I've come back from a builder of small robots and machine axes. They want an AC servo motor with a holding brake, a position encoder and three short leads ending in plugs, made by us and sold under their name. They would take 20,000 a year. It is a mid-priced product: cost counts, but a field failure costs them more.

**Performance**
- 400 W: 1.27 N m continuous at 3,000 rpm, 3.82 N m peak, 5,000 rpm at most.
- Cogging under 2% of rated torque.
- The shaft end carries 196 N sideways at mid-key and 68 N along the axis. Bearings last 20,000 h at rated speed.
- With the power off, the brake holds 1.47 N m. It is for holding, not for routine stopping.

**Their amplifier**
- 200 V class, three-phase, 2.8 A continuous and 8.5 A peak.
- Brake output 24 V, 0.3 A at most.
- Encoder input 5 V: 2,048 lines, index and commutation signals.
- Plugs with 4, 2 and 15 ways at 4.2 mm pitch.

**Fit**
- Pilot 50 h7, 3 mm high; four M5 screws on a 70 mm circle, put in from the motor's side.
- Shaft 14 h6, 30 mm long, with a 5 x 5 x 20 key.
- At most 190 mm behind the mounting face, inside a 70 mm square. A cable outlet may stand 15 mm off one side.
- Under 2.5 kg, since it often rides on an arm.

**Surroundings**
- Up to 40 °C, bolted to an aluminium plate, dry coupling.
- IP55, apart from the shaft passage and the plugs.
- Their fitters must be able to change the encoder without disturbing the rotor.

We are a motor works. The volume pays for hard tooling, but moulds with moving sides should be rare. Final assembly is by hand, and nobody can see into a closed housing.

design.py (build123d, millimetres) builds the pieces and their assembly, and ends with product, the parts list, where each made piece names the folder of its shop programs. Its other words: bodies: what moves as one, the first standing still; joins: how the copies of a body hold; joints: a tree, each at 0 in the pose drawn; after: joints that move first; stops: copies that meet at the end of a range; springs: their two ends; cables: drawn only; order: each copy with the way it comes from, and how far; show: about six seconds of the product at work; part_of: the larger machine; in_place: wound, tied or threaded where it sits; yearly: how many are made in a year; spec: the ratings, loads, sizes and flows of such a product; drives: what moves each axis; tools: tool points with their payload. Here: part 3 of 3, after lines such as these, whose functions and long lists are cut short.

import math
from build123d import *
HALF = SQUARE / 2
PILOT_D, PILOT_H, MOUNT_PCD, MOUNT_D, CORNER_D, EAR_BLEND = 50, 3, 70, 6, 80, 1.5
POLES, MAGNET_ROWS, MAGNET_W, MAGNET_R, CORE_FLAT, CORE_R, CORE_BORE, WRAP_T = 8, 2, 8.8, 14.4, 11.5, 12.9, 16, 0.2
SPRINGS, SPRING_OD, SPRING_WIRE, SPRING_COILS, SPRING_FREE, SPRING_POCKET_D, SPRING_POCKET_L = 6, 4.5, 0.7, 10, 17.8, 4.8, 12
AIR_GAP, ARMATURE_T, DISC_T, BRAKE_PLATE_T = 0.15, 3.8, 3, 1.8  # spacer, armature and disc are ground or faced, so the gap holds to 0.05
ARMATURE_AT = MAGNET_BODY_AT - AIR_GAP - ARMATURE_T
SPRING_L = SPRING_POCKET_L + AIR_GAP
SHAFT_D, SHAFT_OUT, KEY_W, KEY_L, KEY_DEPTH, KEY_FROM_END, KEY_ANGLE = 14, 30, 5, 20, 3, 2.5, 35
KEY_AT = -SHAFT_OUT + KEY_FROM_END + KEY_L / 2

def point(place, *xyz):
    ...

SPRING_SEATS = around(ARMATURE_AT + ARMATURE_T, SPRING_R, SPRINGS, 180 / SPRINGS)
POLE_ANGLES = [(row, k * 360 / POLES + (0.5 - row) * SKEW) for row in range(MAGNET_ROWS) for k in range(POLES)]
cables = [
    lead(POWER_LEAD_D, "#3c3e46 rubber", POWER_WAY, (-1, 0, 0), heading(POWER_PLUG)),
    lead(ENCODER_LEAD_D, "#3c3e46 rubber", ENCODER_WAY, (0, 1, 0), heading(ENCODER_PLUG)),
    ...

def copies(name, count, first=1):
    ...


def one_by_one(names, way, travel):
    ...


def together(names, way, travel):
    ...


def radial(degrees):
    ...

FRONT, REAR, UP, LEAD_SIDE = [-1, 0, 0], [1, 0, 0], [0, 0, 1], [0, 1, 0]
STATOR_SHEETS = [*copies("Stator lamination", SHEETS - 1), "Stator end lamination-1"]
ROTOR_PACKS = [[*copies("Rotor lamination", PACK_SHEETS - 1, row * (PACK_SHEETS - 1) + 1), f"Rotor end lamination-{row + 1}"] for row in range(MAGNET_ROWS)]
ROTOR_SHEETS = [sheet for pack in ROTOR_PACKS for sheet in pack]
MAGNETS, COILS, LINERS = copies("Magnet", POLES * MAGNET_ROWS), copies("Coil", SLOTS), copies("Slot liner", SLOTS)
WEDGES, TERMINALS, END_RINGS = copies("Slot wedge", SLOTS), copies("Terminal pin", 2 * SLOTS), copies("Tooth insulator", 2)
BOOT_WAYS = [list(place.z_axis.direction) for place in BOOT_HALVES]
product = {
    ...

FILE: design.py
    "joins": [  # all screws in metal but the earth screw are also set with thread locker, which seals the holes that run through
        *[[a, b, "press"] for sheets in (STATOR_SHEETS, *ROTOR_PACKS) for a, b in zip(sheets, sheets[1:])],  # interlocked in the die
        *[[sheet, "Stator frame-1", "press"] for sheet in STATOR_SHEETS],  # the pack is shrunk into the heated frame
        *[[sheet, "Shaft-1", "press"] for sheet in ROTOR_SHEETS],
        ["Stator pin-1", "Stator frame-1", "press"],
        *[[end, sheet, "glue"] for end, sheet in zip(END_RINGS, (STATOR_SHEETS[0], STATOR_SHEETS[-1]))],  # the wound stator is impregnated with varnish
        *[[name, liner, "glue"] for names in (COILS, WEDGES) for name, liner in zip(names, LINERS)],
        *[[coil, end, "tie"] for end in END_RINGS for coil in COILS],
        *[[pin, END_RINGS[1], "press"] for pin in TERMINALS],
        *[[pin, name, "solder"] for k, pin in enumerate(TERMINALS) for name in (COILS[k // 2], "Connection board-1")],
        *[[magnet, f"Balance ring-{k // POLES + 1}", "glue"] for k, magnet in enumerate(MAGNETS)],  # each is bonded along its flat to 56 laminations; only its end is listed
        *[["Rotor wrap-1", magnet, "glue"] for magnet in MAGNETS],
        *[[name, "Shaft-1", "press"] for name in ("Balance ring-1", "Balance ring-2", "Front bearing inner ring-1", "Rear bearing inner ring-1", "Key-1", "Tail pin-1")],
        ["Brake hub-1", "Shaft-1", "glue"],
        ["Circlip-1", "Shaft-1", "snap"],
        ["Brake coil-1", "Brake bobbin-1", "tie"],
        ["Brake bobbin-1", "Magnet body-1", "glue"],  # the coil and its joints are potted in epoxy, which is not drawn
        *[[name, "Encoder hub-1", "glue"] for name in copies("Encoder bearing inner ring", 2)],
        *[[name, "Encoder body-1", "glue"] for name in copies("Encoder bearing outer ring", 2)],
        *[[name, "Encoder hub-1", "glue"] for name in ("Disc shim-1", "Code disc-1")],  # the disc is centred under a microscope, with its index over the hub's slot
        *[[name, "Encoder body-1", "glue"] for name in copies("Board dowel", 2)],  # with retaining compound, as the bearings are
        ["Shaft seal-1", "Brake housing-1", "press"],
        ["LED-1", "Encoder body-1", "glue"],
        ["Encoder mask-1", "Photo array-1", "glue"],  # aligned under a microscope to the dowels' holes
        ["Photo array-1", "Encoder board-1", "solder"],
        ["Board header-1", "Encoder board-1", "solder"],
        ["Board plug-1", "Board header-1", "press"],  # its latch is not drawn
        ["Brake grommet-1", "Brake housing-1", "snap"],
        ["Rating label-1", "Stator frame-1", "glue"],
        ["Encoder label-1", "Encoder cover-1", "glue"],
    ],
    "joints": [
        {"name": "shaft", "type": "hinge", "on": "housing", "moves": "rotor", "at": [0, 0, HALF], "axis": REAR, "after": {"brake": AIR_GAP}},
        {"name": "brake", "type": "slide", "on": "housing", "moves": "armature", "at": [ARMATURE_AT, 0, HALF], "axis": REAR, "range": [0, AIR_GAP]},
    ],
    "stops": [{"joint": "brake", "at": 0, "between": ["Armature-1", "Friction disc-1"]}, {"joint": "brake", "at": AIR_GAP, "between": ["Armature-1", "Magnet body-1"]}],
    "springs": [{"copy": f"Brake spring-{k + 1}", "from": ["housing", point(seat, 0, 0, SPRING_L)], "to": ["armature", point(seat, 0, 0, 0)]} for k, seat in enumerate(SPRING_SEATS)],
    # all twelve coils drive all sixteen magnets, 0.48 N m an ampere when hot; the brake coil pulls the armature against its springs
    "drives": [{"joint": "shaft", "by": ["Coil-1", "Magnet-1"], "rated": 1.27, "peak": 3.82, "speed": 5000 * 6, "brake": True}],
    "tools": [{"on": "Shaft-1", "at": [KEY_AT, 0, HALF], "payload_kg": 20}],  # a motor has no payload: this is the 196 N that its shaft end may carry
    "cables": cables,
    "order": [
        {"group": "stator", "steps": [
            {"put": [STATOR_SHEETS[0]]},
            *one_by_one(STATOR_SHEETS[1:], REAR, 2),
            together(LINERS, REAR, 60),
            together(END_RINGS[:1], FRONT, 10),
            together(END_RINGS[1:], REAR, 10),
            together(TERMINALS, REAR, 5),
            {"put": COILS, "in_place": "wound"},
            together(WEDGES, FRONT, 65),
            together(["Connection board-1"], REAR, 10),
        ]},
        *[{"group": name, "steps": [{"put": [pack[0]]}, *one_by_one(pack[1:], way, 2)]} for name, pack, way in zip(("front pack", "rear pack"), ROTOR_PACKS, (REAR, FRONT))],
        {"group": "rotor", "steps": [
            {"put": ["Shaft-1"]},
            *one_by_one(["Balance ring-1", "@front pack", "@rear pack"], REAR, 135),
            *[together([magnet], radial(KEY_ANGLE + angle), 10) for magnet, (_, angle) in zip(MAGNETS, POLE_ANGLES)],
            together(["Balance ring-2"], REAR, 135),  # it closes up on the magnets
            {"put": ["Rotor wrap-1"], "in_place": "wound"},
            together(["Front bearing inner ring-1", "Front bearing outer ring-1"], FRONT, 45),
            together(["Circlip-1"], FRONT, 35),
            together(["Rear bearing inner ring-1", "Rear bearing outer ring-1"], REAR, 70),
            together(["Front flange-1"], FRONT, 50),
            together(["Bearing retainer-1"], REAR, 140),
            together(copies("Retainer screw", 4), FRONT, 20),
            together(["O-ring-1"], REAR, 140),
        ]},
        {"group": "bracket", "steps": [
            {"put": ["Rear bracket-1"]},
            together(["O-ring-2", "Wave washer-1"], FRONT, 15),
            together(["O-ring-3"], REAR, 10),
        ]},
        {"group": "brake coil", "steps": [{"put": ["Brake bobbin-1"]}, {"put": ["Brake coil-1"], "in_place": "wound"}]},
        {"group": "brake housing", "steps": [
            {"put": ["Brake housing-1"]},
            together(["Shaft seal-1"], FRONT, 40),
            together(["Brake grommet-1"], LEAD_SIDE, 10),
            together(["Brake lead clamp-1"], [0, -1, 0], 10),  # on its lead, which is drawn out through the grommet
        ]},
        {"group": "brake", "steps": [
            {"put": ["Magnet body-1"]},
            together(["@brake coil"], FRONT, 20),
            together(copies("Brake spring", SPRINGS) + copies("Brake spacer", 3), FRONT, 20),
            *one_by_one(["Armature-1", "Friction disc-1", "Brake plate-1"], FRONT, 15),
            together(copies("Brake plate screw", 3), FRONT, 20),
            together(["@brake housing"], REAR, 45),
            together(copies("Magnet body screw", 3), REAR, 15),
        ]},
        {"group": "board", "steps": [
            {"put": ["Encoder board-1"]},
            together(["Board header-1"], REAR, 10),
            *one_by_one(["Photo array-1", "Encoder mask-1"], FRONT, 10),
        ]},
        {"group": "encoder", "steps": [
            {"put": ["Encoder body-1"]},
            *[together([f"Encoder bearing inner ring-{k}", f"Encoder bearing outer ring-{k}"], REAR, 20) for k in (1, 2)],
            together(copies("Board dowel", 2), REAR, 10),
            *one_by_one(["Encoder hub-1", "Disc shim-1", "Code disc-1", "@board"], REAR, 20),
            together(copies("Board screw", 3), REAR, 10),
            *one_by_one(["LED-1", "Encoder tether-1"], FRONT, 15),
            together(copies("Encoder body screw", 2), FRONT, 10),
        ]},
        {"group": "encoder plug", "steps": [
            {"put": ["Encoder plug-1"]},
            *[together([f"{name}-{k + 1}"], way, 15) for name in ("Boot half", "Boot screw") for k, way in enumerate(BOOT_WAYS)],
        ]},
        {"put": ["Stator frame-1"]},
        together(["Stator pin-1"], LEAD_SIDE, 10),
        together(["@stator"], REAR, 80),
        *one_by_one(["Outlet seal-1", "Power lead clamp-1"], LEAD_SIDE, 15),  # on the power lead, whose phases are soldered while the frame is open and has no rotor
        *one_by_one(["Earth lug-1", "Earth washer-1", "Earth screw-1", "Power outlet-1"], LEAD_SIDE, 15),
        together(copies("Outlet screw", 2), LEAD_SIDE, 15),
        together(["@rotor"], FRONT, 140),
        *one_by_one(["@bracket", "Brake hub-1", "@brake"], REAR, 70),
        together(copies("Tie bolt", 4), REAR, 135),
        together(["Tail pin-1"], radial(KEY_ANGLE), 12),
        *one_by_one(["@encoder", "Hub screw-1"], REAR, 20),
        together(copies("Tether screw", 2), REAR, 25),
        *one_by_one(["Cover gasket-1", "Board plug-1", "Encoder grommet-1", "Encoder lead clamp-1"], REAR, 40),
        together(copies("Clamp screw", 2), REAR, 25),
        together(["Encoder cover-1"], REAR, 40),
        together(copies("Cover screw", 4), REAR, 45),
        together(["Key-1"], radial(KEY_ANGLE), 10),
        together(["Rating label-1", "Encoder label-1", "Power plug-1", "Brake plug-1"], UP, 30),
        together(["@encoder plug"], UP, 70),
    ],
    "show": [
        {"move": {"brake": AIR_GAP}, "seconds": 0.4},
        {"move": {"shaft": 720}, "seconds": 2},
        {"move": {"shaft": 630}, "seconds": 0.8},
        {"move": {"shaft": 540}, "seconds": 0.8},
        {"move": {"shaft": 0}, "seconds": 1.6},
        {"move": {"brake": 0}, "seconds": 0.4},
    ],
    "spec": {
        "grams": 2150,
        "volts": 200,  # from the amplifier, which has the fuses and the overload trip
        "watts": 400,
        "ip": 55,  # all but the shaft's passage and the plugs
        "mates": [["Front flange-1", f"PCD {MOUNT_PCD}"]],
        "loads": [{"on": "Shaft-1", "newtons": 196, "way": [0, 0, -1], "at": [KEY_AT, 0, HALF]}, {"on": "Shaft-1", "newtons": 68, "way": REAR}, {"joint": "shaft", "newton_metres": 3.82}],
    },
}
